**Who and why**
- A toy brand that sells online wants a remote-controlled robot figure for children of three and up: head, arms and legs, with an infrared remote.
- It is a low-priced gift, so cost matters a great deal. It must arrive whole and play at once, even after months in a warehouse.
- Volume: 200,000 sets a year.

**What it does**
- Drives forward and back and turns on the spot, at 0.2 m/s or more, on tables and hard floors.
- Talks, sings and lights up.
- Arms are posed by hand and stay put. They rise forward and sideways to the horizontal, and the elbows bend by 75 degrees. A hand holds a thick pencil, 10 mm across and 10 g.
- Remote: eight keys, 8 m range indoors.

**Size and mass**
- Robot, arms hanging: up to 170 mm high, 150 wide, 90 deep.
- Remote: up to 120 x 75 x 30 mm.
- Set with cells, unpacked: up to 300 g.

**Power**
- Robot: 3.7 V nominal, 3 W on average in full play, for 18 minutes without a break.
- Recharges within 2 hours through a USB Micro-B lead.
- Remote: two AAA cells (IEC R03, 10.5 x 44.5 mm), out of a child's reach without a tool.

**Abuse and surroundings**
- Drops of 850 mm onto a hard floor.
- A 67 N pull on any limb.
- Dry rooms, 5 to 40 °C.
- EN 71-1, EN 62115, ASTM F963.

**Maker**
- A toy factory with its own toolroom, plastic and rubber moulding, pad printing, spraying, ultrasonic welding, sewing, board assembly and packing lines. Suppliers nearby offer metal stamping, die casting, turned parts, plating, springs, motors, batteries, magnets and cartons.

**Design reasoning**

**What the floor and the child ask**

I budget 165 g for the robot and 70 g for the remote with its cells. A fall from 850 mm then brings 0.165 x 9.81 x 0.85 = 1.4 J into whatever corner lands first. The harder case is a child who pulls a leg sideways by its knee with 67 N. Driving asks little: a tyre can pass on only the torque at which it slips.

**A kneeling figure that rolls**

Walking legs would suit the figure, but at 0.2 m/s a 20 mm stride means ten steps a second. Wheels are calmer. One motor with a steering trick can't turn on the spot both ways, so each leg gets its own motor and wheel.

The robot kneels. Its long, low shins hide the drives and put a skid 46 mm ahead of the axle. The skid is a round fin under the knee, moulded half on each half of the shin. A castor would add pieces and collect hair. The wheels stand 2.9 mm out of the sole, which suits hard floors and rules out deep carpet. Behind the axle a short peg clears the floor by 1.2 mm at a distance of 15 mm, so the robot rocks back by less than 5 degrees before it is caught.

**A gear train folded into a 25 mm leg**

If two thirds of the weight rests on the tyres, each carries 0.54 N. At a friction of 0.8 and a radius of 11 mm it slips at 4.8 mN m. A cheap flat motor gives 0.45 mN m at 10,000 rpm. With 60% efficiency the ratio must exceed 4.8 / (0.45 x 0.6) = 18. For 0.2 m/s the 22 mm tyre turns at 174 rpm, which caps the ratio at 57. I take 28/8 x (32/9)² = 44: 226 rpm, 0.26 m/s and 12 mN m. The tyres slip before the motors stall.

Set across the leg, motor, shaft and pinion need 24.5 mm, and only 22 mm lies between the walls. So the motor lies lengthwise and a crown gear turns the corner. A worm would do that in one stage, but it resists being driven backward, and children push toys along. Teeth are of module 0.4. Acetal and nylon alternate, so that every mesh pairs the two. The gears run in an ABS case, crown and idler on 1.5 mm steel pins; the last gear and the wheel are pressed on a knurled 2 mm axle.

**Hips that get pulled**

The knee is 41 mm ahead of the hip: 67 N x 41 mm = 2.75 N m. In a flat joint with screws 10 mm apart, that becomes 275 N on a thread in plastic. Instead, an H-shaped tenon on the inner shin passes through the pelvis wall. Its two flanges, 15 x 2 mm, have a section modulus of 2 x 2 x 15² / 6 = 150 mm³, so they see 18 MPa if they take it all, under half of what ABS bears, the notch at the root not counted. Two screws, set across the pull, hold the web to the rear torso; how well is to be tested. Ribs lead the load into sole and knee.

**Arms that stay put**

With the arm level, the pencil (0.098 N at 49 mm) and the arm itself (about 11 g at 25 mm) load the shoulder with 7.5 mN m. Friction between bare mouldings would depend on hundredths of a millimetre and fade with wear. Ratchets would limit the poses. Each of the eight joints therefore carries an O-ring, 4 x 1.5 mm, in a gap of 1.15 mm: 23% squeeze, which a 0.05 mm error in the gap shifts by only 3 points. I expect 20 to 27 mN m. The links are acetal, which slides well and takes knocks.

Lift and elbow have moulded stops. The shoulder's swing has none: the forearm meets the helmet. That may scuff both shells; if it does, cap and torso need a stop.

The hand is a slit ring, and a bore of the pencil's own 10 mm would clamp nothing. So the bore is 9.9 mm, and the hand springs open round the pencil. With ABS at 2,200 MPa a lip's stiffness is about 2,200 x 16 / (1.55 x 6.25³) = 93 N/mm. Each lip gives about 0.1 mm and presses with 9 N. At a friction of 0.2 the two hold 3.6 N, against the pencil's 0.1 N; a bore 0.05 mm too wide halves that. By estimate the pencil needs a push of 10 N or more to go in.

**Cell, board and voice in one torso**

Three AAA-size nickel cells would give nearly the same voltage, but weigh about 36 g and fill 2.5 times the room of a lithium pouch. The pouch holds 3.7 x 0.5 = 1.85 Wh at 10.5 g. It is taped in a flat moulded tray, and ribs in the chest press a foam pad on it, so it can't hammer about in a fall.

The main board faces the back, where the charging socket and the latching power button are. Through a transistor in the cell's line the button cuts off everything but the charger, which protects the cell in the warehouse. The speaker sits below the board, behind slots. Receiver and lamps are in the head behind a smoked polycarbonate visor, above the shoulders.

**A remote for the toy box**

One silicone mat carries all eight keys. Their webs are 0.5 mm thick and 1.8 mm wide, for about 2 N on a direction key and 1 N on a mode key; the price is a faint click. Under each key a carbon pill closes a contact printed on the board. The emitter stands nearly 4 mm past the shell, for a wide beam. A rib in each shell backs its flange, so that a blow doesn't reach the solder. A screw that stays in the door closes the cells' bay.

**Moulding 200,000 sets**

At this volume hardened tools pay, and moulding makes nearly every shape. Shells are ABS, generally 1.5 mm thick, with about a degree of draft. Torso, helmet, shoulder caps and remote meet in half laps, which hide the gap and keep the edges in line. Cross holes cost slides, so I keep them to a few pieces, such as the link, the shoulder peg and the inner shin. Snap hooks would save screws, but a drop can spring them, and welding would bar repair. So 34 equal 2 x 6 mm tapping screws close the set, plus the door's.

**Wires, assembly and service**

Each motor's pair of leads passes over its hip's tenon, and five wires run through the neck. All plug into the main board.

Drives, legs, arms and head are built first. The rear torso then lies on its back and takes button, speaker, legs, board, tray and cell. Head and arms are laid in, and the chest goes on last. It carries no wire. Its two upper screw bosses pass through the helmet's collar and lock the head. Four screws from behind open the robot again for a new cell.

**Check against the brief**

- Robot's size: met, about 151 x 126 x 73 mm with the arms hanging, within 170 x 150 x 90.
- Remote's size: met, about 102 x 67 x 26 mm over emitter and keys, within 120 x 75 x 30.
- Mass: met on the estimate, 235 g of 300 g.
- Speed: met by calculation, 0.26 m/s at the motor's rated point against 0.2. Turning on the spot: met by calculation. The tyres bring up to 2 x 0.43 N x 24 mm = 21 mN m, and the skids resist with about 2 x 0.09 N x 54 mm = 10.
- Arm travel: met. The arm swings more than 120 degrees forward, rises to 22 degrees above the horizontal sideways, and the elbow bends by 85, where 75 is asked.
- Holding a pose: to be tested. By estimate the friction is over twice the load.
- Holding a pencil: to be tested, both the grip and the push a child needs to get the pencil in. By estimate the hand holds 3.6 N against the pencil's 0.1 N. A pencil thinner than 9.9 mm sits loose.
- Average power: not shown. Motors 2.2 W, speaker 0.9 W for half the time, head 0.15 W: about 2.8 W of 3 W, without the chips. Peaks go higher, and sound throughout makes 3.3 W. Its share must be fixed and the current measured.
- Play time: met by calculation. 3 W for 0.3 h takes 0.9 of 1.85 Wh.
- Charging: to be tested. 0.5 Ah at 0.4 A is 1.25 h, plus the slow end of the charge.
- Micro-B socket and AAA bay: met. The bay is 50 x 22.2 mm, for two cells of 44.5 x 10.5, and needs a screwdriver.
- Remote's range, and the cell's charge after storage: to be tested.
- 850 mm drop, and arriving whole: to be tested. I watch the emitter, and small ribs and bosses with sharp roots, which need a radius.
- 67 N pull: to be tested. I expect a leg to give by 2 to 5 mm and the corners of the tenon's root to yield locally, so these must be rounded more. Across a raised arm the pull brings 67 N x 49 mm = 3.3 N m. Alone, the 6 mm shoulder peg would see over 150 MPa, twice what acetal bears: it must be thicker, or the cap's collar shown to carry the load.
- Heat, and use at 5 to 40 °C: to be tested. At full volume the copper under the speaker's transistors gets hot, by estimate over 90 °C in air of 45 °C. It needs a larger copper area, or a lower volume.
- Safety standards: to be tested.
- Eight keys: met. Speech, song and light: to be tested; speaker, lamps and wiring are there, but the chips aren't drawn.
- Cost: not costed.

design.py (build123d, millimetres) builds the pieces and their assembly, and ends with product, the parts list, where each made piece names the folder of its shop programs. Its other words: bodies: what moves as one, the first standing still; joins: how the copies of a body hold; joints: a tree, each at 0 in the pose drawn; holds_by: the pair that keeps a setting, or hand, or load; stops: copies that meet at the end of a range; couples: gears, screws, belts and cables; followers: pushed along until they touch; rolls: how it runs on the floor; cables: drawn only; order: each copy with the way it comes from, and how far; show: about six seconds of the product at work; along: threaded on before the wire is fixed; beside: lies by the product; yearly: how many are made in a year; spec: the ratings, loads, sizes and flows of such a product; drives: what moves each axis; tools: tool points with their payload. Part 1 of 3:

FILE: design.py
"""Robot Mini: an infrared remote-controlled toy robot, and its remote.

Shells are drawn with their seam on z = 0 and their dome toward +z, as they lie in the mould.
"""

import math
from functools import cache

from build123d import *


# ---------------------------------------------------------------- sizes
WALL = 1.5
RIB, JOINT_WALL = 1.1, 2  # the second where a flange pulls on a wall
DRAFT = 1
ROOT = 0.6  # the radius where ribs, bosses and floors run into a wall
PLAY = 0.1  # a side, between mouldings that don't move
LIP, SKIRT = 0.9, 0.7  # seams are half laps: the lip's height, and the wall that is left outside it
# Each posable joint is braked by a dry O-ring 4 x 1.5, squeezed by 23% between a spigot and its seat: 20 to 27 mN m
RING_BORE, RING_CORD, SPIGOT_D, SEAT_D = 4, 1.5, 4.2, 6.5
JOURNAL_D = SEAT_D - 2 * PLAY
RING_LEAD = (0.45, 1.5)  # split seats open out at the seam, so that they don't nip the ring: a side, and how deep
BOARD = 1.0  # thickness of the circuit boards
# Bosses for pan-head tapping screws 2 x 6
SCREW_D, SCREW_L = 2, 6
PILOT_D, BOSS_D, CLEAR_D = 1.6, 4.2, 2.3
WELL_D, SLEEVE_D, WELL_FLOOR, NEST = 4.4, 6.6, 1.6, 0.8

# Helmet: rows (across, below and above the eye line, depth of the face, fullness of chin and of brow)
EYE_Z = 116.5
HELMET = [(0, -25.5, 31.4, 34.4, 2.35, 1.9), (6, -25, 31.2, 33.8, 2.35, 1.9), (11, -23, 30.2, 31.4, 2.3, 1.9), (14.2, -21.4, 29, 29, 2.25, 1.9),
          (15.6, -20.5, 27.9, 27.8, 2.2, 1.93), (16.7, -19.7, 25.4, 26.7, 2.2, 2.05), (18.2, -18.5, 24.4, 25, 2.15, 2.05), (21.3, -15.6, 21.6, 20.6, 2.1, 2.05),
          (24.4, -10.6, 15.4, 13.6, 2, 2), (26, -4.5, 6.5, 5.5, 2, 2)]
NAPE, NAPE_FULL, CROWN_FULL = 0.87, 1.85, 2.35  # the back of the head against the face
VISOR, VISOR_BEAD = (21.7, 14), 1.8
VISOR_SKIRT = 1  # inside the helmet's window
WINDOW_LAND = (18.2, 12, 20)  # blunts the bead at the window's two ends: its depth, and the half axes of its curve
COLLAR_W, COLLAR_FRONT, COLLAR_REAR, COLLAR_FOOT = 17, 19.6, 15.5, 80.3
EAR_D, EAR_X, EAR_LEAN, EAR_BRIM = 22.6, 26.4, 3, (-5, -3.8, 24.8)
CREST = [(4.5, -24.1, 0.8), (10, -15.6, 2), (10.6, -2), (10.2, 12, 4), (6.5, 20, 1.5)]
# The crest lies flush at its nose and swells backward, and its ridge grows out of it: rows (backward, swell over the helmet, ridge over the swell)
CREST_SWELL = [(-26, -0.05, -0.5), (-21.5, 0.05, -0.5), (-16, 0.7, -0.4), (-10, 1.3, 0.5), (-3, 1.4, 1.3), (4, 1.4, 1.5), (10, 1.4, 1.5), (16, 1.1, 0.7), (22, 0, -1.1)]
CREST_SHOULDER, CREST_FOOT = (11, 8), 19.9  # the swell rounds off to this half width, with this fullness
RIDGE_W = 7
RIDGE = [(RIDGE_W, -17), (RIDGE_W, 15.4, 3), (5.2, 18.8, 1)]
CREST_NOTCH = (4, -5.4)  # between the ridge's two prongs: half its width, and its back
HELMET_LAPS = [(97.8, 103), (130, 150)]  # below and above the ears
HELMET_SCREWS, HELMET_JOINT = [(11, 133.4), (-11, 133.4)], 7
LAMP_SCREWS, LAMP_SEAT, LUG = [(0, EYE_Z + 16.7), (0, EYE_Z - 16.7)], 18, (12, 1)  # the visor's lugs, wide and thick
LAMP_PADS, LAMP_PITCH = -11.2, 2.2  # the five wire holes of the head board
HEAD_BOARD = (14, 39)
LAMP, LAMPS, RECEIVER, RECEIVER_AT = (3.5, 2.8, 1.9), [(4.6, 4), (-4.6, 4)], (6.8, 3, 3.2), (0, -4)  # on the head board's face

# Torso: rows (height, half width, depth of chest and of back, fullness of chest and of back)
TORSO = [(13.2, 15, 3, 3, 3, 3), (13.5, 19, 12, 12, 3.5, 3.5), (15.5, 22, 16.7, 17, 3.6, 3.6), (22, 23, 19.5, 19.5, 3.2, 3.6), (32, 24, 23.5, 21, 2.6, 3.4),
         (41, 25, 28.6, 22, 2, 3.2), (48, 25.4, 31, 22.6, 1.9, 3.1), (56, 26.2, 32.8, 23.6, 2, 3.1), (64, 28.2, 33, 24, 2.1, 3.1), (73, 29.4, 30.6, 24, 2.2, 3.1),
         (82, 28, 26.2, 23.6, 2.2, 3.2), (88, 25.6, 22, 22.6, 2.1, 3.2), (91.8, 23.6, 14.5, 20, 2, 3), (93.7, 21, 7, 12, 2, 2.6), (94, 17.5, 3.5, 4, 2, 2)]
PELVIS_X, PELVIS_Z = 18.3, 13.4
HIP_ARCH = [(PELVIS_X, 0), (50, 0), (50, 60), (26, 47.8), (PELVIS_X, 43.6, 5)]
HIP_BORDER = [(15, 16), (34, 16), (34, 55.5), (24.4, 50.4), (15, 45.2, 8)]  # a sunk border follows each arch on the front
TORSO_LAP = 66  # the seam is lapped from the pelvis up to the armpits
# Raised panels: bib and breast are drawn on the seam, and rise as they come forward, which bevels their edges
BIB = [(5, 52.6, 10), (16.5, 64, 26), (22.3, 88), (22.3, 101)]
BREAST = [(6.3, 26.8), (11.5, 36.5), (24, 57.5, 60), (33, 84), (33, 100)]
PANEL_RISE = {True: 0.8, False: 1.18}
UPPER_BAND = [(5, 44), (20.5, 54.6, 9), (34, 55.6), (34, 58.6), (20.5, 58.2, 9), (5, 47.8)]
LOWER_BAND = [(14, 30), (34, 30), (34, 53), (22, 52.2, 6), (14, 46.2, 4)]
BADGE = [(4.3, 42.8, 0.6), (8.3, 48.8, 0.6), (5.2, 53.8, 0.6)]
ARCH = [(6, 16, 0.5), (5.6, 21.5, 8), (2.8, 26, 3.6)]
STRIPE = [(11.2, 17.6, 0.4), (12.4, 19.6, 0.4), (12.4, 39.4, 0.4), (8.3, 35.4, 0.4), (8.3, 22.4, 0.4)]
BIB_PROUD, BREAST_PROUD, BAND_PROUD, BADGE_PROUD, STRIPE_DEEP = 1.6, 0.75, 1.05, 1.5, 0.4
NECK_SCREWS, NECK_JOINT = [(8.5, 86), (-8.5, 86)], 7  # their bosses pass through the collar
PELVIS_SCREWS = [(5.2, 18.4), (-5.2, 18.4)]
# The cell at its largest, with its protection board; it is taped to the tray's floor, and the chest's ribs squeeze a pad on its face by a third
CELL, CELL_Z, CELL_BACK, CELL_ROOM, FOAM, FOAM_FITTED, PAD_RIBS = (25.5, 37, 6.2), 53, -1, 0.6, (24, 34, 4), 2.7, (3, 9)
TRAY_FLOOR, TRAY_SEAT, TRAY_SPINE = 1.2, 1, 76.5  # its floor, the floor under its screws' heads, and the top of the rib behind socket and switch
SPEAKER_D, SPEAKER_Z, SPEAKER_SEAT, SPEAKER_RING = 23, 36.3, 16.5, 14
MAIN_BOARD, BOARD_Z, BOARD_SEAT, BOARD_HOLES = (40, 30), 64.8, 15, 17
BOARD_SCREWS = [(BOARD_HOLES, BOARD_Z), (-BOARD_HOLES, BOARD_Z)]
TORSO_SCREWS = [(at, -NECK_JOINT) for at in NECK_SCREWS] + [(at, -NEST) for at in PELVIS_SCREWS]
BUTTON_D, BUTTON_Z, BUTTON_SEAT, BUTTON_PLAY = 11, 73.8, 21.5, 0.35
SWITCH_BODY, SWITCH_H, SWITCH_TRAVEL, SWITCH_LATCH = 5.8, 9.6, 1.8, 1  # a self-locking push switch
BUTTON_STROKE = BUTTON_PLAY + SWITCH_TRAVEL
USB_Z, USB_FLOOR, USB_H, USB_MOUTH = 59.6, 22.9, 8, (6.9, 1.85)  # upright USB Micro-B receptacle
# Each shin carries an H-shaped tenon, whose web is screwed to two bosses of the back
HIP_Z, TENON, TENON_WEB, TENON_TIP, HIP_TONGUE, LEAD_GAP = 23.5, (15, 16), WELL_FLOOR, 9.6, 17, 1.6
HIP_TOP = HIP_Z + TENON[1] / 2
HIP_SCREWS = [(13.1, HIP_Z + y) for y in (-3.2, 3.2)]

# Arms
SHOULDER, SHOULDER_TILT, SOCKET_WALL, CAP_GAP = (34.4, 84), 22, 2.6, 0.5
# A cap is a D-shaped barrel across the swing axis: the cage of its outline's upper half, and rows (from the seam, drawn in by, lowered by)
CAP = [(12.6, 0), (11.5, 5.4), (8.2, 10), (3.1, 12.7), (-2.5, 12.9), (-8.5, 11.4), (-13, 6), (-14, 0)]
CAP_RISE = [(0, 0, 0), (3, 0.06, 0), (6.8, 0.2, 0), (8.6, 1, 0.3), (10.8, 3.4, 1.3), (13, 6.8, 2.4)]
CAP_CHEEK, CHEEK_R, CHEEK_AT = 12, 55, (-1, -2.5)  # a nearly flat facet in front and behind: its height, radius and middle
CAP_BASE, CAP_COLLAR, CAP_BACK, CAP_BEVEL = -6.5, 11, -5.3, (-4, 8)  # the round collar that turns on the torso; the D's straight back, and its bevel
SLOT_W, SLOT_TOP = 6.8, 61
CAP_LIP = 0.6  # a lower lap than the large shells have
PEG_D, PEG_FLANGE, PEG_HEAD = 6, 9.6, (8, 9, 1.4)
LIFT_OUT, LIFT_RANGE, EYE_R = 2.5, (-10, 90), 5.2
UPPER_ARM, LINK_W, LINK_T, FAN_R = 22.3, 8.4, 4.4, 9.6
FAN_RIM = (1.6, SLOT_W - 0.6)  # deep and wide
FAN_TOP = LIFT_OUT - CAP_BASE - WALL - 0.05  # it meets the collar's wall and ends the lift
BARREL_R, ELBOW_RANGE = 5.3, (0, 85)
ELBOW_TOOTH = (2.6, 6.2)  # under the barrel, wide and how far out: it stops the straight arm
FLARE = [(4.05, 3.2), (LINK_T / 2, 8.2)]  # the shank thickens toward the barrel: half its thickness, and how far above the elbow
FOREARM_L, FOREARM_SCREW = 18.8, (2.6, -9.5)
FOREARM = [(-21, 7.2, 7.5), (-12, 8.7, 8.8), (-2, 8.5, 8.1), (9, 6.8, 6)]  # rows (along, half depth, half width)
CUFF = (2.1, 8.3)  # the outer face runs on over the grip in a round tip: how far, and its half width there
FOREARM_PANEL = (3.6, 5.4, (0, -11.8))  # a shallow oval on the outer face
FOREARM_SIDE = [(-12, -FOREARM_L), (12, -FOREARM_L), (12, -4), (5.4, 6.4, 6), (-1.5, 6.4, 5), (-12, -3.6)]
GRIP_AT, GRIP_D, GRIP_BORE, GRIP_L, GRIP_GAP, GRIP_MOUTH = 26.8, 15, 9.9, 12.6, 3.6, 42  # the bore springs open round a pencil of 10
WRIST_D, WRIST_FLANGE, FLANGE_T = 5, 8.2, 1.2
CAP_JAW, LIFT_RING = LINK_T / 2 + PLAY, -1.2
RING_AT, SADDLE = 0.9, 1.4  # the ring's middle from the flange, and the width of its seat
PEG_TAIL = CAP_GAP + SOCKET_WALL + PLAY + FLANGE_T
GRIP_TAIL = GRIP_AT - FOREARM_L + JOINT_WALL + 0.15 + FLANGE_T
POSE = {1: dict(swing=6, lift=0, elbow=16, wrist=-4), -1: dict(swing=2, lift=0, elbow=19, wrist=-8)}
SWING_RANGE = {1: (-139.5, 124.5), -1: (-140, 123.5)}

# Legs: x runs backward, y up, z outward from the seam. Contours are cages of smooth curves.
LEG_X, LEG_Y = 28, -1.5
# Shin: rows (height, knee and heel on the seam, radius of the knee's creases)
SHIN = [(2.3, -29, 18, 2), (3.7, -35.6, 27, 4), (8, -38.7, 31.8, 4.5), (13, -39.6, 33, 1.6), (15.5, -39.6, 32.7, 1.2), (21, -38, 31.1, 1.2), (27.4, -36.2, 28.6, 1.2), (29.3, -35.6, 26.6, 1.8),
        (30.3, -33.7, 23.4, 5), (33, -30, 20, 4)]
# For each half and row: width of the knee's front, x and z of its facet's rear edge, width in the middle and at the heel
SHIN_OUTER = [(2.8, -24, 4.8, 5.4, 3.4), (5.2, -28.6, 9.4, 11, 6), (7, -30.6, 12.6, 14.8, 9.6), (7.4, -30.4, 13.1, 15.5, 11.6), (7.1, -30.2, 13, 15.5, 12),
              (6.2, -29.6, 12.5, 15.1, 11.6), (5.2, -28.6, 11.6, 14.5, 9.6), (4.8, -28, 10.5, 13.8, 8), (3.6, -27, 9, 12.6, 6), (3, -24, 7, 10, 4)]
SHIN_INNER = [(3, -25, 4.4, 4.8, 3.4), (4.8, -30.4, 7.4, 7.8, 5.4), (6.6, -32.4, 9.2, 9.3, 8), (7, -32.6, 9.4, 9.5, 9.2), (7.1, -32.6, 9.4, 9.5, 9.3),
              (7.6, -32, 9.4, 9.5, 9.3), (8.2, -31, 9.4, 9.5, 9.2), (7.8, -29.8, 9.3, 9.5, 8.8), (5.2, -28, 9, 9.5, 8.2), (4.4, -24, 8.6, 9.5, 8)]
SOLE, SHIN_BELLY = 2.9, (-14, 8)  # the side is widest between these two
THIGH = [(0, 6), (17, 8), (27.5, 15), (28, 24), (23, 32.5), (15, 39.5), (4, 44.2), (-9, 45.6), (-20, 43.2), (-28.8, 37.6), (-34.4, 30.5), (-36.4, 22), (-32, 12), (-17, 6.5)]
THIGH_CHEEK = [(0, 9), (15, 10.5), (25, 16), (26, 23), (21.6, 30.4), (13.5, 35.8), (3, 39.6), (-8, 40.6), (-17.5, 38.8), (-25, 34.6), (-29.8, 29), (-31.4, 22), (-27.5, 14), (-15, 9.5)]
THIGH_SIDE = [(-1, 12), (11, 13), (19.5, 16.5), (20.4, 22), (16.4, 26.8), (9, 30), (1.5, 32), (-6.5, 32.5), (-13.5, 31.6), (-20, 29.4), (-23.8, 26), (-24.6, 21.5), (-21.5, 16), (-12, 12.5)]
KNEE_SEAM = [(-45, 30.4), (-27, 30.4, 16), (-8, 19.2, 12), (5, 19.2, 14), (24, 29.4, 5), (45, 29.4)]
KNEE_DRAFT = 2.5  # the halves of the mould shut on this seam
THIGH_RIBS = [(-30.4, 33.6), (-26.2, 37.8), (-20.6, 41.3)]
SKID_X, SKID_R, SKID_W = -35, 4.8, 2.8  # a round fin under the knee slides on the floor
PEGS = [(-17.5, 0.7), (26, 1.2)]  # along the sole, and clear of the floor
KNEE_SCREW = (-32.6, 11.4)
DECK = (-26.3, 20)  # the shin is decked over beyond these
TAG_ROOM = (-29.4, 7.2)  # the front deck is cut back to here, and so far out, for the solder on the motor's upper tag
# Ribs lead the hip's load to sole and knee: x of the upright ones, front end and y of the level ones, and their tips
SHIN_UPRIGHTS, SHIN_LEVELS, SHIN_RIB_TIP = (-1.6, -5.4), [(-26, 17), (KNEE_SCREW[0], 13.4)], 3.1
HEEL_SCREW, SHIN_DOWEL, THIGH_SCREW, THIGH_DOWEL = (26.5, 12), (-21, 9.2), (-8, 36.4), (13, 34)
EAR_T, DOWEL_D = 1.5, 2.4  # the gear case's ears are clamped between the halves

# Wheel drive, 44 : 1; teeth, pins and the axle's holes are greased
MODULE, SHIFT, BACKLASH = 0.4, 0.4, 0.04
Z_MOTOR, Z_CROWN, Z_PINION, Z_WHEEL = 8, 28, 9, 32
CENTRES = MODULE * (Z_PINION + Z_WHEEL) / 2
RATIO = Z_CROWN / Z_MOTOR * (Z_WHEEL / Z_PINION) ** 2
TYRE_D, HUB_D, WHEEL_W, WHEEL_GAP = 22, 18.4, 5, 1.4
RIM_W, RIM_FLANGE = 4.5, 0.9  # the hub stands proud and takes the side thrust, so that rim and tyre clear the idler's boss
TYRE_W = RIM_W - RIM_FLANGE
AXLE = (11, TYRE_D / 2)
IDLER = (AXLE[0], AXLE[1] + CENTRES)
CROWN_WAY = 156
CROWN = (IDLER[0] + CENTRES * math.cos(math.radians(CROWN_WAY)), IDLER[1] + CENTRES * math.sin(math.radians(CROWN_WAY)))
AXLE_D, AXLE_L, PIN_D, PIN_L, PIN_FOOT = 2, 15, 1.5, 10, -0.1
CASE_WALL, CASE_SPLIT, CASE_LID, CROWN_ROOF, THRUST = 1.2, 4.6, 7.3, 7.9, 0.3
LOW_TIER, HIGH_TIER = (1.4, 3.3), (3.8, 5.6)
MOTOR_D, MOTOR_FLATS, MOTOR_L, MOTOR_NOSE, MOTOR_SHAFT, MOTOR_FACE = 15.5, 12, 18.6, 4, 1.5, -5.8
MOTOR_RPM, TAG_Y = 10000, 5
PRESSURE = math.radians(20)
PINION_L = 3
# Addendum and dedendum, in modules: the spur stages keep a contact ratio of 1 with all play taken up
TOOTH = {Z_MOTOR: (0.8, 1.2), Z_PINION: (0.87, 1.35), Z_WHEEL: (1.15, 1.2)}
PINION_TIP = MODULE * (Z_MOTOR / 2 + SHIFT + TOOTH[Z_MOTOR][0])
CROWN_FACE, CROWN_BACK = CASE_SPLIT + PINION_TIP + 0.12, CROWN_ROOF - 0.05  # in mesh, the crown runs against the lid
AXLE_END = -WHEEL_GAP - WHEEL_W
MOTOR_TAIL = MOTOR_FACE - MOTOR_L
CRADLE_FLOOR = CASE_SPLIT - MOTOR_FLATS / 2 - 0.05
CASE = [(2.7, 2.7, 8.2), (19.3, 2.7, 8.2), (19.3, 26.5, 7), (9, 31.6, 8), (-25.7, 31.6, 1.6), (-25.7, 13.5, 1.6), (2.7, 13.5, 1.5)]
# The lid's three lugs stand round the motor: screw, the way that the lug points, and the width of its root
LUGS, LUG_OUT = [((-11, 11.2), -90, 14), ((21.6, 18.6), 0, 10), ((-17, 33.9), 90, 12)], 2.3
CASE_SCREWS = [at for at, _, _ in LUGS]

# Remote
REMOTE_AT, REMOTE_TURN = (127, -54), -26.6
REMOTE = [(11, -27.8, 2), (17, -31.6, 5), (47, -31.6, 12), (52.2, 0, 130), (48, 31.8, 12), (22, 31.8, 5), (15.5, 27.4, 4)]
REMOTE_H, REMOTE_SEAM, REMOTE_EDGE = 24, 12, 3.2
PANEL = [(15, -14.4, 3), (20, -12.4, 3), (45, -12.4, 11), (46.6, 8, 60), (44.6, 27, 7), (22, 27, 3), (16, 22.8, 3)]
PANEL_DEEP = 0.5
GROOVE = [(54, -14), (34.2, -16.7), (21.4, -34.4)]
NOSE = [(9.5, 19), (9.5, 25.6), (4.8, 30.4, 2)]
DIAL, DIAL_R, KEY_GAP, KEY_H = (29.7, 7.9), 14.3, 3, 26
MODE_KEYS = [[(1.7, 1.4, 1.4), (12.4, 1.4, 1.4), (13.7, 8.8, 1.4), (1.7, 8.8, 1.4)], [(1.7, -8.4, 1.4), (11.8, -8.4, 1.4), (13.9, -1.4, 1.4), (1.7, -1.4, 1.4)]]
MAT_Z, MAT_T, MAT = 20, 0.8, [(46, -10.5, 2), (46, 14.4, 2), (35.4, 25, 2)]  # keypad and board share this outline
# Webs of Shore A 30 silicone, thick, wide and high: as thin as the mould fills, and shallow, so that a direction key takes about 2 N and a mode key 1 N
KEY_WEB = (0.5, 1.8, 1.2)
KEY_TRAVEL, PILL, VENTS, MAT_RIM = 0.7, (3.5, 0.5), (-3, 5, 14), 0.2  # the mat stands a little over the board's edge
MAT_PINS, BOARD_PROPS = [(9, 18), (-9, 13)], [(29.7, 7.9), (-29.7, 7.9), (0, 0), (20, -8), (-20, -8)]
REMOTE_SCREWS, REMOTE_JOINT = [(38, -21), (-38, -21), (41.5, 23.5), (-41.5, 23.5)], 12.8
EMITTER_Y, EMITTER_D = 27, 5
EMITTER_Z = MAT_Z - BOARD - 0.25
BAY, AAA_D, AAA_L, AAA_PITCH = (50, 22.2, 12.6), 10.3, 44.3, 11  # for two IEC R03 (AAA) cells
AAA_Z = BAY[2] - AAA_D / 2 - PLAY
DOOR, DOOR_SCREW, DOOR_SLIDE = (-30, -13.2, 35, 13.2), (30, 0), 2.2
# Cell contacts: a plate with an embossed button at each plus end, and a conical spring on it at each minus end
STRIP, CONTACT_W, CONTACT_H, CONTACT_TAB, CONTACT_BUTTON, TAB_RADIUS, BAY_WALL = 0.4, 9.4, 10.8, (3, 4.5), (3, 0.6), 0.6, 1.2
# Four coils that nest when shut, 0.9 N/mm: 3 to 4 N on cells of 43.5 to 44.5, and 6.8 N (1,150 MPa) when the cell lies on the button
SPRING_WIRE, SPRING_D, SPRING_COILS, SPRING_FREE = 0.5, (8, 3.5), 4, 8.5
DOOR_SEAT = 1.8 + WELL_FLOOR
WAIST_D, WAIST_L, CAPTIVE_L, CAPTIVE_HOLE = 1.4, 2, 6.5, 1.7  # the door's screw stays in the door
CONTACT_X = BAY[0] / 2 - 0.02
BUTTON_Y = AAA_Z - BAY[2] + CONTACT_H
SPRING_FITTED = 2 * (CONTACT_X - STRIP) - CONTACT_BUTTON[1] - AAA_L
REMOTE_PLUG = (-37.5, -5.5)  # under the remote's board, beside the bay

# Plugs on the main board's back: ways, and place on the board
PLUGS = {"cell": (2, (13.5, 11.5)), "speaker": (2, (-4.4, -11.5)), "left motor": (2, (-14.5, -11.5)), "right motor": (2, (14.5, -11.5)), "head": (5, (-12.5, 11.5))}
PLUG_PITCH, PLUG_H = 1.25, 5.5


# ---------------------------------------------------------------- drawing tools
def tan(degrees):
    return math.tan(math.radians(degrees))


def polar(radius, degrees, centre=(0, 0)):
    return (centre[0] + radius * math.cos(math.radians(degrees)), centre[1] + radius * math.sin(math.radians(degrees)))


def other_side(points):
    return [(-p[0], *p[1:]) for p in points[::-1] if p[0]]


def both_sides(points):
    """A symmetric outline from its right half, bottom to top; points on the middle line stand once."""
    return [*points, *other_side(points)]


def oblong(x0, y0, x1, y1, radius=0):
    return [(x0, y0, radius), (x1, y0, radius), (x1, y1, radius), (x0, y1, radius)]


def outline(corners, z=0, inset=0):
    """A closed wire through corners (x, y, radius), counter-clockwise, drawn in by inset."""
    spots = [Vector(p[0], p[1], z) for p in corners]
    ends = []
    for k, spot in enumerate(spots):
        come, go = (spot - spots[k - 1]).normalized(), (spots[(k + 1) % len(spots)] - spot).normalized()
        turn = math.atan2(come.cross(go).Z, come.dot(go))
        inward = Vector(-come.Y - go.Y, come.X + go.X).normalized()
        spot += inward * (inset / math.cos(turn / 2))
        radius = corners[k][2] if len(corners[k]) > 2 else 0
        radius = radius and max(radius - inset * math.copysign(1, turn), 0.15)
        run = radius * abs(math.tan(turn / 2))
        ends.append((spot - come * run, spot + inward * math.copysign(radius / math.cos(turn / 2) - radius, turn), spot + go * run, radius))
    edges = []
    for (a, middle, b, radius), after in zip(ends, ends[1:] + ends[:1]):
        edges += [Edge.make_three_point_arc(a, middle, b)] if radius else []
        edges.append(Edge.make_line(b, after[0]))
    return Wire(edges)


def stepped(corners, *levels):
    """A solid of one outline through levels (z, inset), straight from each to the next."""
    return Solid.make_loft([outline(corners, z, inset) for z, inset in levels], ruled=True)


def drafted(corners, root, tip, draft=DRAFT, inset=0):
    """An outline drawn from z = root to tip, narrowing by the draft."""
    return stepped(corners, (root, inset), (tip, inset + abs(tip - root) * tan(draft)))


def slanted(corners, root, tip, rise, draft=DRAFT):
    """An outline on z = 0, drawn from root to tip, which moves along y by rise for each millimetre."""
    return Solid.make_loft([Pos(0, rise * z) * outline(corners, z, z * tan(draft)) for z in (root, tip)], ruled=True)


def turned(*rings, at=(0, 0)):
    """A round solid about an upright axis, through rings (z, diameter)."""
    rim = [(0, 0, rings[0][0]), *[(d / 2, 0, z) for z, d in rings], (0, 0, rings[-1][0])]
    return Pos(*at) * Solid.revolve(Face(Wire.make_polygon(rim)), 360, Axis.Z).rotate(Axis.Z, 50)


def post(at, d, tip, root, draft=0.6):
    """A round post, or a core pin, of diameter d at its tip, which widens toward its root."""
    return turned((tip, d), (root, d + 2 * abs(root - tip) * tan(draft)), at=at)


def above(z=0):
    return Solid.make_box(400, 400, 200, Plane((-200, -200, z)))


def lap(inside, lip, low=-200, high=200, height=LIP):
    """The lip of a seam on z = 0, or its groove, between two values of y. inside(wall) is the grooved half less a wall."""
    more = 0 if lip else 0.2
    band = inside(SKIRT + PLAY * lip) & Solid.make_box(400, high - low + 2 * more, height + 0.2 + 2 * more, Plane((-200, low - more, -0.2 - more)))
    return flipped(band) if lip else band


def ring_lead(length):
    """The flared mouth of a split seat on z = 0, along x from the origin."""
    out, deep = RING_LEAD
    mouth, throat = SEAT_D / 2 + out, math.sqrt((SEAT_D / 2) ** 2 - deep ** 2) - 0.05
    corners = both_sides([(mouth + (mouth - throat) / deep, -1), (throat, deep)])
    return Solid.extrude(Face(Plane.YZ * outline(corners)), (length, 0, 0))


def eased(rows):
    """Rows of numbers as the cage of a cubic curve: the curve's own rows, four to each step."""
    for _ in range(2):
        kept = [rows[0], *[[(a + 6 * b + c) / 8 for a, b, c in zip(*three)] for three in zip(rows, rows[1:], rows[2:])], rows[-1]]
        between = [[(a + b) / 2 for a, b in zip(*two)] for two in zip(rows, rows[1:])]
        rows = [row for pair in zip(kept, between) for row in pair] + [kept[-1]]
    return rows


def hollowed(rows, wall):
    """A cage of rows (y, x0, x1, height, ...) eased, and drawn in by a wall all round."""
    rows, out = eased(rows), []
    for k, (y, x0, x1, height, *rest) in enumerate(rows):
        a, b = rows[max(k - 1, 0)], rows[min(k + 1, len(rows) - 1)]
        slopes = [math.atan2(way * (a[i] - b[i]), b[0] - a[0]) for i, way in ((1, -1), (2, 1), (3, 1))]
        along = wall * sum(map(math.sin, slopes)) / 3
        thin = [(wall - along * math.sin(s)) / max(math.cos(s), 0.35) for s in slopes]
        out.append((y - along, x0 + thin[0], x1 - thin[1], max(height - thin[2], 1), *rest))
    return out


def squircle(degrees, fullness):
    """A point of the unit superellipse: fullness 2 is a circle, 4 nearly a square."""
    c, s = polar(1, degrees)
    return polar((abs(c) ** fullness + abs(s) ** fullness) ** (-1 / fullness), degrees)


def pillow(contours, wall=0):
    """Half a sculpted body on z = 0, lofted upward through a cage of closed contours (z, points), less a wall all round.
    The first contour is the rim; the body reaches a little below it."""
    (_, rim), (z1, second) = contours[:2]
    under = [(2 * p[0] - q[0], 2 * p[1] - q[1]) for p, q in zip(rim, second)]
    rows = eased([[z, *[v for p in points for v in p]] for z, points in [(-z1, under), *contours]])[2:]
    net = [[Vector(x, y, row[0]) for x, y in zip(row[1::2], row[2::2])] for row in rows]
    wires, count = [], len(rim)
    for k, ring in enumerate(net):
        low, high = net[max(k - 1, 0)], net[min(k + 1, len(net) - 1)]
        normals = [(ring[(j + 1) % count] - ring[j - 1]).cross(high[j] - low[j]).normalized() for j in range(count)]
        drop = wall * sum(n.Z for n in normals) / count
        poles = [p - Vector(0, 0, drop) - Vector(n.X, n.Y) * ((wall - drop * n.Z) / max(1 - n.Z ** 2, 0.15)) for p, n in zip(ring, normals)]
        wires.append(Wire([Edge.make_bspline(poles, range(count + 1), 3, periodic=True)]))
    return Solid.make_loft(wires)


def drawn_in(points, by):
    """A cage's contour, drawn in all round."""
    out = []
    for k, (x, y) in enumerate(points):
        way = (Vector(points[(k + 1) % len(points)]) - Vector(points[k - 1])).normalized()
        out.append((x - way.Y * by, y + way.X * by))
    return out


def oval(a, b, centre, root, tip, draft=DRAFT):
    """An elliptic plug from z = root to tip, narrowing by the draft."""
    less = abs(tip - root) * tan(draft)
    return Solid.make_loft([Wire([Edge.make_ellipse(a - d, b - d, Plane((*centre, z)))]) for z, d in ((root, 0), (tip, less))], ruled=True)


def paired(*solids):
    """Features, and their twins on the other side."""
    return [*solids, *[s.mirror(Plane.YZ) for s in solids]]


def flipped(shape):
    return shape.mirror(Plane.XY)


def fin(x0, y0, x1, y1, tip, root=40):
    """A rib of that outline at its tip, which thickens toward its root."""
    return drafted(oblong(x0, y0, x1, y1), tip, root, -0.6)


def boss(at, tip, root=40, d=BOSS_D):
    return post(at, d, tip, root)


def level(edges, z):
    """Those of the edges that lie at that height."""
    return edges.filter_by(Plane.XY).filter_by_position(Axis.Z, z - 0.01, z + 0.01)


def floored(room, z):
    """A pocket whose floor at z is rounded into its walls."""
    return room.fillet(ROOT, level(room.edges(), z))


def trough(room, mouth, radius):
    """An oblong pocket along x, open at z = mouth, with its corners rounded; its two ends stay square to the floor."""
    return room.fillet(radius, room.edges() - room.edges().filter_by(Axis.Y) - level(room.edges(), mouth))


def footed(rib, z, up=1):
    """A rib or boss as it stands on a flat floor at z, with its root rounded."""
    floor = Solid.make_box(400, 400, 50, Plane((-200, -200, z - 25 - 25 * up)))
    whole = floor + rib
    return whole.fillet(ROOT, level(whole.edges(), z).filter_by(lambda edge: edge.length < 399)) - floor


def pilot(at, mouth, deep=SCREW_L):
    """The cored hole that a tapping screw cuts its thread in, with a lead-in."""
    way = math.copysign(1, deep)
    return turned((mouth - way, SCREW_D + 0.2), (mouth, SCREW_D + 0.2), (mouth + way * 0.3, PILOT_D), (mouth + deep, PILOT_D - abs(deep) * 0.018), at=at)


def sleeve(at, foot, nest=0, top=40):
    """The tube in which a screw's head sinks to the floor at foot."""
    return post(at, SLEEVE_D, foot - nest, top)


def well(at, foot, nest=0, top=40, hole=CLEAR_D, seat=WELL_FLOOR):
    """What is cored out of a sleeve: the well, the screw's hole, and a nest that centres the boss."""
    floor = foot + seat
    under = [(foot - nest - 0.1, BOSS_D + 0.7), (foot - nest + 0.3, BOSS_D + 2 * PLAY), (foot, BOSS_D + 2 * PLAY)] if nest else []
    return turned(*under, (foot - (0 if nest else 0.1), hole), (floor, hole), (floor, WELL_D), (top, WELL_D + 2 * (top - floor) * tan(0.6)), at=at)


# ---------------------------------------------------------------- head
@cache
def helmet_dome(wall=0):
    """The whole helmet, face toward +z, less a wall."""
    wires = []
    for x, low, high, face, chin, brow in hollowed(sorted(both_sides(HELMET)), wall):
        back, points = NAPE * (face + wall) - wall, []
        for angle in range(-90, 270, 10):
            up, out = squircle(angle, (CROWN_FULL, brow, chin, NAPE_FULL)[(angle + 90) // 90])
            points.append(Vector(x, EYE_Z + up * (high if up > 0 else -low), out * (face if out > 0 else back)))
        wires.append(Wire([Edge.make_spline(points, periodic=True, parameters=list(range(len(points) + 1)))]))
    return Solid.make_loft(wires)


def half_dome(front, wall=0):
    return helmet_dome(wall) if front else helmet_dome(wall).rotate(Axis.Y, 180)


def collar(front, wall=0, foot=COLLAR_FOOT, top=102):
    rim = Wire([Edge.make_ellipse(COLLAR_W - wall, (COLLAR_FRONT if front else COLLAR_REAR) - wall)])
    return Pos(0, foot) * Rot(-90, 0, 0) * Solid.extrude(Face(rim), (0, 0, top - foot))


def crest_window(front, more=PLAY):
    window = Pos(0, EYE_Z) * Rot(-90, 0, 0) * Rot(0, 0, 0 if front else 180) * stepped(both_sides(CREST), (CREST_FOOT - 0.7, -more), (36, -more))
    return window if front else window - [post(at, SLEEVE_D + 0.2, -9, 30) for at in HELMET_SCREWS]


def visor_window(more=PLAY):
    return oval(VISOR[0] + more + 0.9, VISOR[1] + more + 1.1, (0, EYE_Z), 8, 38, 3)


EAR_PLACE = Pos(EAR_X, EYE_Z) * Rot(0, 0, -EAR_LEAN) * Rot(0, 90, 0)


def ear_seat():
    """The groove for an ear's brim, and the hole for its disc."""
    low, high, d = EAR_BRIM
    return EAR_PLACE * turned((low - 0.7, 2), (low - PLAY, d + 0.6), (high + PLAY, d + 0.6), (high + PLAY, EAR_D + 0.4), (3, EAR_D + 0.4))


def helmet_laps(lip):
    return [lap(helmet_dome, lip, *band) for band in HELMET_LAPS]


def helmet_half(front):
    ear_ribs = [fin(EAR_X + EAR_BRIM[0] - 1.7, EYE_Z + y - RIB / 2, 30, EYE_Z + y + RIB / 2, -1, 25) for y in (-8, 8)]
    with BuildPart() as helmet:
        add(half_dome(front))
        if front:
            add(half_dome(front, -0.35) & oval(VISOR[0] + VISOR_BEAD, VISOR[1] + VISOR_BEAD + 0.6, (0, EYE_Z), 8, 38, 2))  # bead round the visor
        add(collar(front) - drafted(oblong(-30, 60, 30, COLLAR_FOOT + 0.03), -1, 25, -DRAFT))
        split(bisect_by=Plane.XY)
        add(helmet_laps(not front), mode=Mode.SUBTRACT if front else Mode.ADD)
        with BuildPart(mode=Mode.SUBTRACT):
            add(half_dome(front, WALL))
            add(collar(front, WALL, COLLAR_FOOT - 1, 103))
            add(paired(*ear_ribs), mode=Mode.SUBTRACT)
            if front:
                add([boss(at, HELMET_JOINT) for at in HELMET_SCREWS] + [boss(at, LAMP_SEAT) for at in LAMP_SCREWS], mode=Mode.SUBTRACT)
                add(paired(*[fin(LUG[0] / 2 - RIB, y - 2.6, LUG[0] / 2, y + 1.4 + (y < EYE_Z), LAMP_SEAT) for _, y in LAMP_SCREWS]), mode=Mode.SUBTRACT)  # keep the visor from rocking
            else:
                add([sleeve(at, -HELMET_JOINT, NEST) for at in HELMET_SCREWS], mode=Mode.SUBTRACT)
        add([crest_window(front), *paired(ear_seat())], mode=Mode.SUBTRACT)
        if front:
            add(visor_window(), mode=Mode.SUBTRACT)
            land, high, deep = WINDOW_LAND
            with BuildSketch(Plane.YZ):
                with Locations((EYE_Z, land + deep)):
                    Ellipse(high, deep)
            extrude(amount=EAR_X, both=True, mode=Mode.SUBTRACT)
            add([pilot(at, HELMET_JOINT, 13) for at in HELMET_SCREWS] + [pilot(at, LAMP_SEAT) for at in LAMP_SCREWS], mode=Mode.SUBTRACT)
            add([post(at, BOSS_D + 0.6, 10, 25) for at in NECK_SCREWS], mode=Mode.SUBTRACT)
        else:
            add([post(at, SLEEVE_D, -HELMET_JOINT - NEST, 0) for at in HELMET_SCREWS])
            add([well(at, -HELMET_JOINT, NEST) for at in HELMET_SCREWS], mode=Mode.SUBTRACT)
            add([post(at, SLEEVE_D + 0.55, 4, 20) for at in NECK_SCREWS], mode=Mode.SUBTRACT)
    return helmet.part


def make_helmet_front():
    return helmet_half(True)


def make_helmet_rear():
    return helmet_half(False)


def make_visor():
    """A smoked dome that passes infrared; two lugs carry it on the lamp board's screws."""
    with BuildPart() as visor:
        add(helmet_dome(-0.1) & visor_window(0) & above(LAMP_SEAT - LUG[1]))
        with BuildPart(mode=Mode.SUBTRACT):
            add(helmet_dome(WALL) & visor_window(-VISOR_SKIRT))
            add([fin(-LUG[0] / 2, EYE_Z + y - 1.7, LUG[0] / 2, EYE_Z + y + 1.7, LAMP_SEAT - LUG[1]) for y in (VISOR[1], -VISOR[1])], mode=Mode.SUBTRACT)
        with BuildSketch(Plane.XY.offset(LAMP_SEAT - LUG[1])):
            with Locations(*[(x, y - math.copysign(0.8, y - EYE_Z)) for x, y in LAMP_SCREWS]):
                RectangleRounded(LUG[0] - 0.2, 6.8, 0.6)
            with Locations(*LAMP_SCREWS):
                Circle(CLEAR_D / 2, mode=Mode.SUBTRACT)
        extrude(amount=LUG[1])
    return visor.part


def crown_dome(wall):
    """The helmet, upright, with its eye line on z = 0."""
    return Rot(90, 0, 0) * Pos(0, -EYE_Z) * helmet_dome(wall)


def between(rows, at):
    """What a table gives at that value of its first column."""
    low, high = next(pair for pair in zip(rows, rows[1:]) if at <= pair[1][0] + 1e-6)
    return [a + (b - a) * (at - low[0]) / (high[0] - low[0]) for a, b in zip(low[1:], high[1:])]


@cache
def crest_skin(wall=0, ridge=False):
    """All under the crest's face, or under its ridge's, less a wall."""
    helmet, (half, fullness), wires = eased(sorted(both_sides(HELMET))), CREST_SHOULDER, []
    for y, swell, rise in eased(CREST_SWELL)[::2]:
        points = []
        for x in range(-8, 9) if ridge else range(-half, half + 1):
            _, high, face, _, brow = between(helmet, x)
            deep, full = (face, brow) if y < 0 else (NAPE * face, CROWN_FULL)
            crown = (high - wall) * (1 - (abs(y) / (deep - wall)) ** full) ** (1 / full)
            points.append(Vector(x, y, crown + swell * (1 - abs(x / half) ** fullness) + ridge * (rise - 0.4 * (x / RIDGE_W) ** 6)))
        foot = [Vector(p.X, y, 8) for p in (points[-1], points[0])]
        wires.append(Wire([Edge.make_spline(points, parameters=list(range(len(points)))), *Wire.make_polygon([points[-1], *foot, points[0]], close=False).edges()]))
    return Solid.make_loft(wires)


def ridge_plan():
    """The ridge's leaning flanks, and the notch between its two prongs."""
    half, back = CREST_NOTCH
    return drafted(both_sides(RIDGE), 23, 36, 6, -0.9) - drafted(oblong(-half, -21, half, back, 0.8), 22, 37, -6, 1)


def ridge_room(wall):
    """The ridge is cored out behind its notch."""
    return crest_skin(wall, True) & drafted(oblong(-RIDGE_W, CREST_NOTCH[1], RIDGE_W, 12.5, 2), 23, 36, 6, wall - 0.9)


def make_crest():
    """Its brims lie under the helmet's window, its feet on the two screw sleeves."""
    x, z = HELMET_SCREWS[0]
    rest, plan = z - EYE_Z + SLEEVE_D / 2 + 0.2, both_sides(CREST)
    with BuildPart() as crest:
        add(crest_skin() & drafted(plan, CREST_FOOT, 36, 0.6, -0.02))
        add(crest_skin(ridge=True) & ridge_plan())
        add(crown_dome(WALL + 0.15) & drafted(oblong(-12, -12, 12, 10, 1), CREST_FOOT, 35))
        with BuildPart(mode=Mode.SUBTRACT):
            add(crown_dome(WALL + 1.3))
            add([crest_skin(WALL) & drafted(plan, 16, 36, 0.6, 1.2), ridge_room(WALL)])
            add(paired(fin(x - 1.4, -5, x - 0.2, 5, rest, 30)), mode=Mode.SUBTRACT)
    return crest.part


def make_ear():
    low, high, d = EAR_BRIM
    r = EAR_D / 2
    with BuildPart() as ear:
        with BuildSketch(Plane.XZ):
            with BuildLine():
                Polyline((0, 1.6), (6.2, 0.6), (r - 1.9, -0.9), (r - 1.4, low), (d / 2, low), (d / 2, high), (r + 0.05, high), (r, -0.8))
                ThreePointArc((r, -0.8), (r - 0.4, 0), (r - 1.1, 0.5))
                Polyline((r - 1.1, 0.5), (8, 1.4), (7.6, 1.15), (7.2, 2))
                TangentArc((0, 3.1), (7.2, 2), tangent=(1, 0))
                Line((0, 3.1), (0, 1.6))
            make_face()
        revolve(axis=Axis.Z)
    return ear.part


def make_lamp():
    with BuildPart() as lamp:
        Box(*LAMP, align=(Align.CENTER, Align.CENTER, Align.MIN))
    return lamp.part


def make_receiver():
    with BuildPart() as receiver:
        Box(*RECEIVER, align=(Align.CENTER, Align.CENTER, Align.MIN))
    return receiver.part


def make_head_board():
    with BuildPart() as board:
        with BuildSketch():
            RectangleRounded(*HEAD_BOARD, 2)
            with Locations(*[(x, z - EYE_Z) for x, z in LAMP_SCREWS]):
                Circle(1.1, mode=Mode.SUBTRACT)
        extrude(amount=BOARD)
    return board.part


# ---------------------------------------------------------------- torso
@cache
def torso_barrel(front, wall=0):
    """Half the torso's body less a wall; it leans in from the seam for draft, and reaches a little past it."""
    wires = []
    for z, _, half, depth, fullness in hollowed([(z, -w, w, chest, n) if front else (z, -w, w, back, m) for z, w, chest, back, n, m in TORSO], wall):
        ring = [squircle(angle, fullness) for angle in range(-10, 200, 10)]
        points = [Vector(u * (half - tan(1.5) * depth * v), z, depth * v) for u, v in ring]
        wires.append(Wire([Edge.make_spline(points, parameters=list(range(len(points)))), Edge.make_line(points[-1], points[0])]))
    return Solid.make_loft(wires)


SOCKET_PLACE = Pos(*SHOULDER) * Rot(0, 0, SHOULDER_TILT) * Pos(CAP_BASE - CAP_GAP, 0)


def socket_cone(wall=0):
    return SOCKET_PLACE * Rot(0, -90, 0) * turned((wall - 0.6, 17.4 - wall), (2.7 + wall * 0.6, 27.2 - wall * 1.7), (6 + wall * 0.3, 29.2 - 2 * wall), (13 + wall, 29 - 2 * wall))


def torso_cuts(wall=0, socket=0):
    """The arches over the hips, the flats that the shoulders turn on, and the draft under the pelvis."""
    return [*paired(drafted(HIP_ARCH, -8, 40, -0.7, 0.1 - wall), SOCKET_PLACE * drafted(oblong(-socket, -13, 20, 24), -8, 40, -0.6, 0.08)),
            drafted(oblong(-30, 0, 30, PELVIS_Z), -8, 40, -DRAFT, 0.14 - wall)]


def peg_bore():
    journal = Rot(0, -90, 0) * turned((-3, PEG_D + 2 * PLAY), (SOCKET_WALL + 0.1, PEG_D + 2 * PLAY), (SOCKET_WALL + 0.1, SEAT_D), (SOCKET_WALL + 4, SEAT_D))
    return SOCKET_PLACE * (journal + Pos(-SOCKET_WALL - 3.8, 0) * ring_lead(3.5))


def hip_window(front):
    """For the tenon, and the motor's leads on top of it; the back keeps its wall between the flanges, for the web to lie on."""
    low, high, deep = HIP_Z - TENON[1] / 2, HIP_TOP + LEAD_GAP, TENON[0] / 2 + PLAY
    gaps = [(low, high, deep)] if front else [(low, low + JOINT_WALL, deep), (HIP_TOP - JOINT_WALL, high, deep), (low + 0.5, high - 0.5, TENON_WEB / 2 + 0.05)]
    return [drafted(oblong(15.4, y0, 22, y1), z, -2, -3.2, -PLAY) for y0, y1, z in gaps]


def torso_lap(lip):
    return lap(lambda wall: torso_barrel(True, wall) - torso_cuts(wall), lip, high=TORSO_LAP)


def neck_hole(front):
    return collar(front, -0.15, 86.5, 100)


@cache
def raised(front, proud):
    """The torso's skin, so much further out: the face of a panel."""
    return torso_barrel(front, -proud) & above()


def torso_skin(front):
    with BuildPart() as skin:
        add(torso_barrel(front))
        add(paired(socket_cone()))
        split(bisect_by=Plane.XY)
        add(raised(front, BREAST_PROUD) & slanted(both_sides(BREAST), -1, 36, PANEL_RISE[front]))
        add(raised(front, BIB_PROUD) & slanted(both_sides(BIB), -1, 36, PANEL_RISE[front]))
        add(paired(*[raised(front, BAND_PROUD) & drafted(band, -1, 36, inset=-0.4) for band in (UPPER_BAND, LOWER_BAND)]))
        add(torso_cuts(), mode=Mode.SUBTRACT)
    return skin.part


def torso_room(front):
    """The room inside, with the saddles of the shoulders' O-rings and the webs that brace them."""
    web, saddle = PEG_FLANGE / 2 + 0.6, -SOCKET_WALL - PLAY - FLANGE_T - 0.25
    with BuildPart() as room:
        add(torso_barrel(front, WALL))
        add(paired(socket_cone(WALL)))
        add(torso_cuts(WALL, SOCKET_WALL), mode=Mode.SUBTRACT)
        add(paired(SOCKET_PLACE * fin(saddle - 0.5, web, -1, web + RIB, -1)), mode=Mode.SUBTRACT)
        add(paired(SOCKET_PLACE * fin(saddle - SADDLE, -5, saddle, web + 0.8, -1)), mode=Mode.SUBTRACT)
    return room.part


def make_torso_front():
    _, h, t = CELL
    with BuildPart() as torso:
        add(torso_skin(True))
        add(raised(True, BADGE_PROUD) & drafted(both_sides(BADGE), 26, 36, 15, -1.8))
        add([drafted(mark, 10, 30, -2, 0.3) - torso_barrel(True, STRIPE_DEEP) for mark in (STRIPE, other_side(STRIPE), both_sides(ARCH))], mode=Mode.SUBTRACT)
        add(paired(drafted(HIP_BORDER, 9, 32, -2, 0.3) - torso_barrel(True, STRIPE_DEEP)), mode=Mode.SUBTRACT)
        add(torso_lap(False), mode=Mode.SUBTRACT)
        with BuildPart(mode=Mode.SUBTRACT) as room:
            add(torso_room(True))
            add(paired(*[fin(x - RIB / 2, CELL_Z - h / 2 + 2.5, x + RIB / 2, CELL_Z + h / 2 - 2.5, CELL_BACK + t + FOAM_FITTED) for x in PAD_RIBS]), mode=Mode.SUBTRACT)
            fillet(room.edges(Select.NEW), ROOT)
            add([boss(at, NECK_JOINT) for at in NECK_SCREWS] + [boss(at, NEST) for at in PELVIS_SCREWS], mode=Mode.SUBTRACT)
        add([neck_hole(True) - [boss(at, NECK_JOINT, d=BOSS_D + 0.4) for at in NECK_SCREWS], *paired(peg_bore(), *hip_window(True))], mode=Mode.SUBTRACT)
        add([pilot(at, NECK_JOINT, 13) for at in NECK_SCREWS] + [pilot(at, NEST, 13) for at in PELVIS_SCREWS], mode=Mode.SUBTRACT)
    return torso.part


def usb_recess(wall=0):
    return drafted(oblong(-6.2, USB_Z - 4.4, 6.2, USB_Z + 4.4, 1.6), USB_FLOOR - wall, 30, -3, -wall)

def make_torso_rear():
    hip = TENON_WEB / 2
    with BuildPart() as torso:
        add(torso_skin(False))
        add(torso_lap(True))
        with BuildPart(mode=Mode.SUBTRACT) as room:
            add(torso_room(False))
            ring = post((0, SPEAKER_Z), SPEAKER_D + 2.6, SPEAKER_RING, 30, 1.5)
            seat = turned((10, SPEAKER_D + 0.5), (SPEAKER_SEAT, SPEAKER_D + 0.2), (SPEAKER_SEAT, SPEAKER_D - 2), (31, SPEAKER_D - 2.6), at=(0, SPEAKER_Z))
            add([ring - seat, *[sleeve(at, -NECK_JOINT, NEST) for at in NECK_SCREWS], *[boss(at, BOARD_SEAT) for at in BOARD_SCREWS]], mode=Mode.SUBTRACT)
            fillet(room.edges(Select.NEW).filter_by_position(Axis.Z, BOARD_SEAT, 30), ROOT)
            add([*[sleeve(at, -NEST, NEST) for at in PELVIS_SCREWS], post((0, BUTTON_Z), BUTTON_D + 2.8, BUTTON_SEAT, 30), usb_recess(1.2)], mode=Mode.SUBTRACT)
            add(paired(*[boss(at, hip) for at in HIP_SCREWS], *[fin(x + 1, y - RIB / 2, PELVIS_X, y + RIB / 2, hip + 0.3) for x, y in HIP_SCREWS]), mode=Mode.SUBTRACT)
            add([fin(x - 2, PELVIS_Z, x + 2, y - 2, 0.3) for x, y in PELVIS_SCREWS], mode=Mode.SUBTRACT)  # tie the lower sleeves to the floor
        add([post(at, SLEEVE_D, foot - NEST, 0) for at, foot in TORSO_SCREWS])
        add([neck_hole(False) - [sleeve(at, -9, 2) for at in NECK_SCREWS], *paired(peg_bore(), *hip_window(False))], mode=Mode.SUBTRACT)
        add([well(at, foot, NEST) for at, foot in TORSO_SCREWS] + [pilot(at, BOARD_SEAT, 5.4) for at in BOARD_SCREWS] + paired(*[pilot(at, hip, 12) for at in HIP_SCREWS]), mode=Mode.SUBTRACT)
        add([usb_recess(), post((0, BUTTON_Z), BUTTON_D + 0.5, BUTTON_SEAT - 1, 30)], mode=Mode.SUBTRACT)
        with BuildSketch(Plane.XY.offset(SPEAKER_SEAT)):
            for k in range(-2, 3):
                with Locations((0, SPEAKER_Z + 3.2 * k)):
                    SlotOverall(17 - 1.5 * k * k, 1.4)
            with Locations((0, USB_Z)):
                RectangleRounded(8.2, 3.2, 0.6)
        extrude(amount=10, mode=Mode.SUBTRACT)
    return torso.part


def make_main_board():
    with BuildPart() as board:
        with BuildSketch():
            RectangleRounded(*MAIN_BOARD, 2)
            with Locations(*[(x, z - BOARD_Z) for x, z in BOARD_SCREWS]):
                Circle(1.1, mode=Mode.SUBTRACT)
        extrude(amount=BOARD)
    return board.part


def make_power_button():
    """Its brim lies on z = 0 under the back's guide; its stem stands clear of the switch, so that no tolerance holds it pressed."""
    r, stem = BUTTON_D / 2, BOARD_SEAT + SWITCH_H + BUTTON_PLAY - BUTTON_SEAT
    with BuildPart() as button:
        with BuildSketch(Plane.XZ):
            with BuildLine():
                Polyline((0, stem), (0.9, stem), (1, 4.4), (r - 1.3, 4.4), (r - 1.1, -1.1), (r + 1.2, -1.1), (r + 1.2, 0), (r, 0), (r - 0.1, 5), (r - 0.6, 5.6))
                TangentArc((0, 5.9), (r - 0.6, 5.6), tangent=(1, 0))
                Line((0, 5.9), (0, stem))
            make_face()
        revolve(axis=Axis.Z)
    return button.part


def make_power_switch():
    with BuildPart() as switch:
        Box(SWITCH_BODY, SWITCH_BODY, SWITCH_BODY, align=(Align.CENTER, Align.CENTER, Align.MIN))
        add(turned((4.2 - SWITCH_TRAVEL, 4.4), (5, 4.4), (5, 3.1), (SWITCH_BODY, 3.1)), mode=Mode.SUBTRACT)
    return switch.part


def make_switch_plunger():
    with BuildPart() as plunger:
        add(turned((4.2, 4.3), (5, 4.3), (5, 3), (SWITCH_H, 3)))
    return plunger.part


def make_usb_socket():
    """The mouth of a USB Micro-B receptacle in a shell of 0.3, with its tongue."""
    w, h = USB_MOUTH[0] / 2, USB_MOUTH[1] / 2
    mouth = both_sides([(2.7, -h), (w, -0.2), (w, h)])
    with BuildPart() as socket:
        add(drafted(mouth, 0, USB_H, 0, -0.3))
        add(drafted(mouth, USB_H - 3.5, USB_H, 0), mode=Mode.SUBTRACT)
        with Locations((0, 0.3, 0)):
            Box(5, 0.6, USB_H - 0.8, align=(Align.CENTER, Align.CENTER, Align.MIN))
    return socket.part


def make_speaker():
    with BuildPart() as speaker:
        add(turned((0, SPEAKER_D), (2, SPEAKER_D), (3, 15), (3, 11), (5, 11)))
        add(turned((0, SPEAKER_D - 3), (1.2, 9), (0.7, 5)), mode=Mode.SUBTRACT)
    return speaker.part


def make_cell():
    with BuildPart() as cell:
        Box(*CELL, align=(Align.CENTER, Align.CENTER, Align.MIN))
        fillet(cell.edges().filter_by(Axis.Y), 1.5)
    return cell.part


def make_cell_pad():
    with BuildPart() as pad:
        with BuildSketch():
            RectangleRounded(*FOAM[:2], 2)
        extrude(amount=FOAM[2])
    return pad.part


def tray_plan(more=0):
    w, h = (size / 2 + CELL_ROOM + more for size in CELL[:2])
    return oblong(-w, CELL_Z - h, w, CELL_Z + h, 1 + more)


def make_cell_tray():
    """A flat bed for the cell. The board's screws hold it: its spine and beam back the socket and the switch, and its feet stand on the speaker's ring."""
    back, board, top = CELL_BACK - TRAY_FLOOR, BOARD - BOARD_SEAT, CELL_BACK + CELL[2] - 1
    foot, low, high = SPEAKER_D / 2 + 0.7, CELL_Z - CELL[1] / 2, CELL_Z + CELL[1] / 2
    with BuildPart() as tray:
        add([drafted(tray_plan(RIB + 0.15), back, top), drafted(oblong(-1.8, high, 1.8, TRAY_SPINE + 1.2, 0.6), back, CELL_BACK)])
        spine = fin(-RIB / 2, low + 0.5, RIB / 2, TRAY_SPINE, board, back) - drafted(oblong(-2, 0, 2, BOARD_Z - MAIN_BOARD[1] / 2 + 1), back - 5, board - 1, -0.6)  # low under the speaker
        beam, feet = fin(1 - BOARD_HOLES, BOARD_Z - RIB / 2, BOARD_HOLES - 1, BOARD_Z + RIB / 2, board, back), paired(fin(foot - 2, SPEAKER_Z - RIB / 2, foot + 0.5, SPEAKER_Z + RIB / 2, -SPEAKER_RING, back))
        add([footed(rib, back, -1) for rib in (spine, beam, *feet)])
        add([turned((board, SLEEVE_D), (back, SLEEVE_D + 0.3), (CELL_BACK, SLEEVE_D + 0.25), at=at) for at in BOARD_SCREWS])
        add(drafted(oblong(-2, USB_Z - 1.9, 2, USB_Z + 1.4), board + 2.2, board - 1, -2), mode=Mode.SUBTRACT)  # for the socket's pins
        add([floored(drafted(tray_plan(), CELL_BACK, top + 1, -DRAFT), CELL_BACK), drafted(oblong(-7, high - 1, 7, high + 3), CELL_BACK + 1, top + 1, -3)], mode=Mode.SUBTRACT)  # the pocket, open for the leads
        add([well(at, board, top=top + 1, seat=TRAY_SEAT) for at in BOARD_SCREWS], mode=Mode.SUBTRACT)
    return tray.part


# ---------------------------------------------------------------- arms
def make_o_ring():
    with BuildPart() as ring:
        Torus((RING_BORE + RING_CORD) / 2, RING_CORD / 2)
    return ring.part


def spigot(z):
    """The rings of a tail that carries an O-ring between a flange at z and a bead."""
    return [(z, SPIGOT_D), (z + 2 * RING_AT, SPIGOT_D), (z + 1.95, SPIGOT_D + 0.5), (z + 2.15, SPIGOT_D + 0.5), (z + 2.35, SPIGOT_D)]


def make_shoulder_peg():
    """Along x: a square head keyed in the cap, a journal in the torso's wall, a flange, and a tail for the O-ring."""
    flange, neck, shoulder = FLANGE_T - PEG_TAIL, JOINT_WALL + 0.2, PLAY - CAP_GAP
    with BuildPart() as peg:
        with BuildSketch(Plane.YZ.offset(flange)):
            Circle(PEG_FLANGE / 2)
        extrude(amount=-FLANGE_T)
        add(Rot(0, -90, 0) * turned(*spigot(PEG_TAIL)))
        with BuildSketch(Plane.YZ.offset(flange)):
            Circle(PEG_D / 2)
        extrude(amount=shoulder - flange)
        with BuildSketch(Plane.YZ.offset(shoulder)):
            Rectangle(PEG_D, PEG_D)
        extrude(amount=neck - shoulder)
        with BuildSketch(Plane.YZ.offset(neck)):
            Rectangle(*PEG_HEAD[:2])
        extrude(amount=PEG_HEAD[2])
        add(peg_core(), mode=Mode.SUBTRACT)
    return peg.part


def peg_core():
    return Rot(0, 90, 0) * post((0, 0), 1.9, 4, -10)


@cache
def cap_body(wall=0):
    """Half a shoulder cap about the swing axis x, less a wall: a D-shaped barrel with a flat cheek, on a round collar."""
    rim = [*CAP, *[(x, -y) for x, y in CAP[-2:0:-1]]]
    (edge, foot), r = CAP_BEVEL, CAP_COLLAR - wall
    back = [(CAP_BACK - 0.1, -4), (CAP_BACK + 0.1, foot, 2 + wall), (2 * edge - CAP_BACK, 2 * CAP_CHEEK - foot), (18, 16), (18, -4)][::-1]
    with BuildPart() as body:
        add(pillow([(z, [(x, y - drop) for x, y in drawn_in(rim, by)]) for z, by, drop in CAP_RISE], wall))
        add(Solid.extrude(Face(Plane.XZ * outline(back, -20, wall)), (0, -40, 0)), mode=Mode.INTERSECT)
        add(Pos(*CHEEK_AT, CAP_CHEEK - CHEEK_R) * Rot(0, 90, 0) * Solid.make_sphere(CHEEK_R - wall), mode=Mode.INTERSECT)
        add(Rot(0, 90, 0) * turned((CAP_BASE - 1, 2 * r + 0.2), (-1, 2 * r - 0.6)).rotate(Axis.Z, -50) & drafted(oblong(CAP_BASE + wall, -20, 20, 20), -1, 15, 0.6, -0.01))
    return body.part


def cap_slot():
    """The link's slot: its lower end stops the arm's fall."""
    edge = Pos(LIFT_OUT, 0) * Rot(0, 0, LIFT_RANGE[0])
    low = [tuple((edge * Pos(-LINK_W / 2 - 0.05, y)).position)[:2] for y in (-7, -18)]
    return drafted([*low, (20, -18), (20, 18), polar(20, SLOT_TOP), polar(8, SLOT_TOP)], -1, SLOT_W / 2, 3, -0.16)


def cap_key_hole():
    return drafted(oblong(CAP_BASE - 2, -PEG_D / 2, CAP_BASE + JOINT_WALL + 0.3, PEG_D / 2), -1, PEG_D / 2 + 0.05, 0, -0.05)
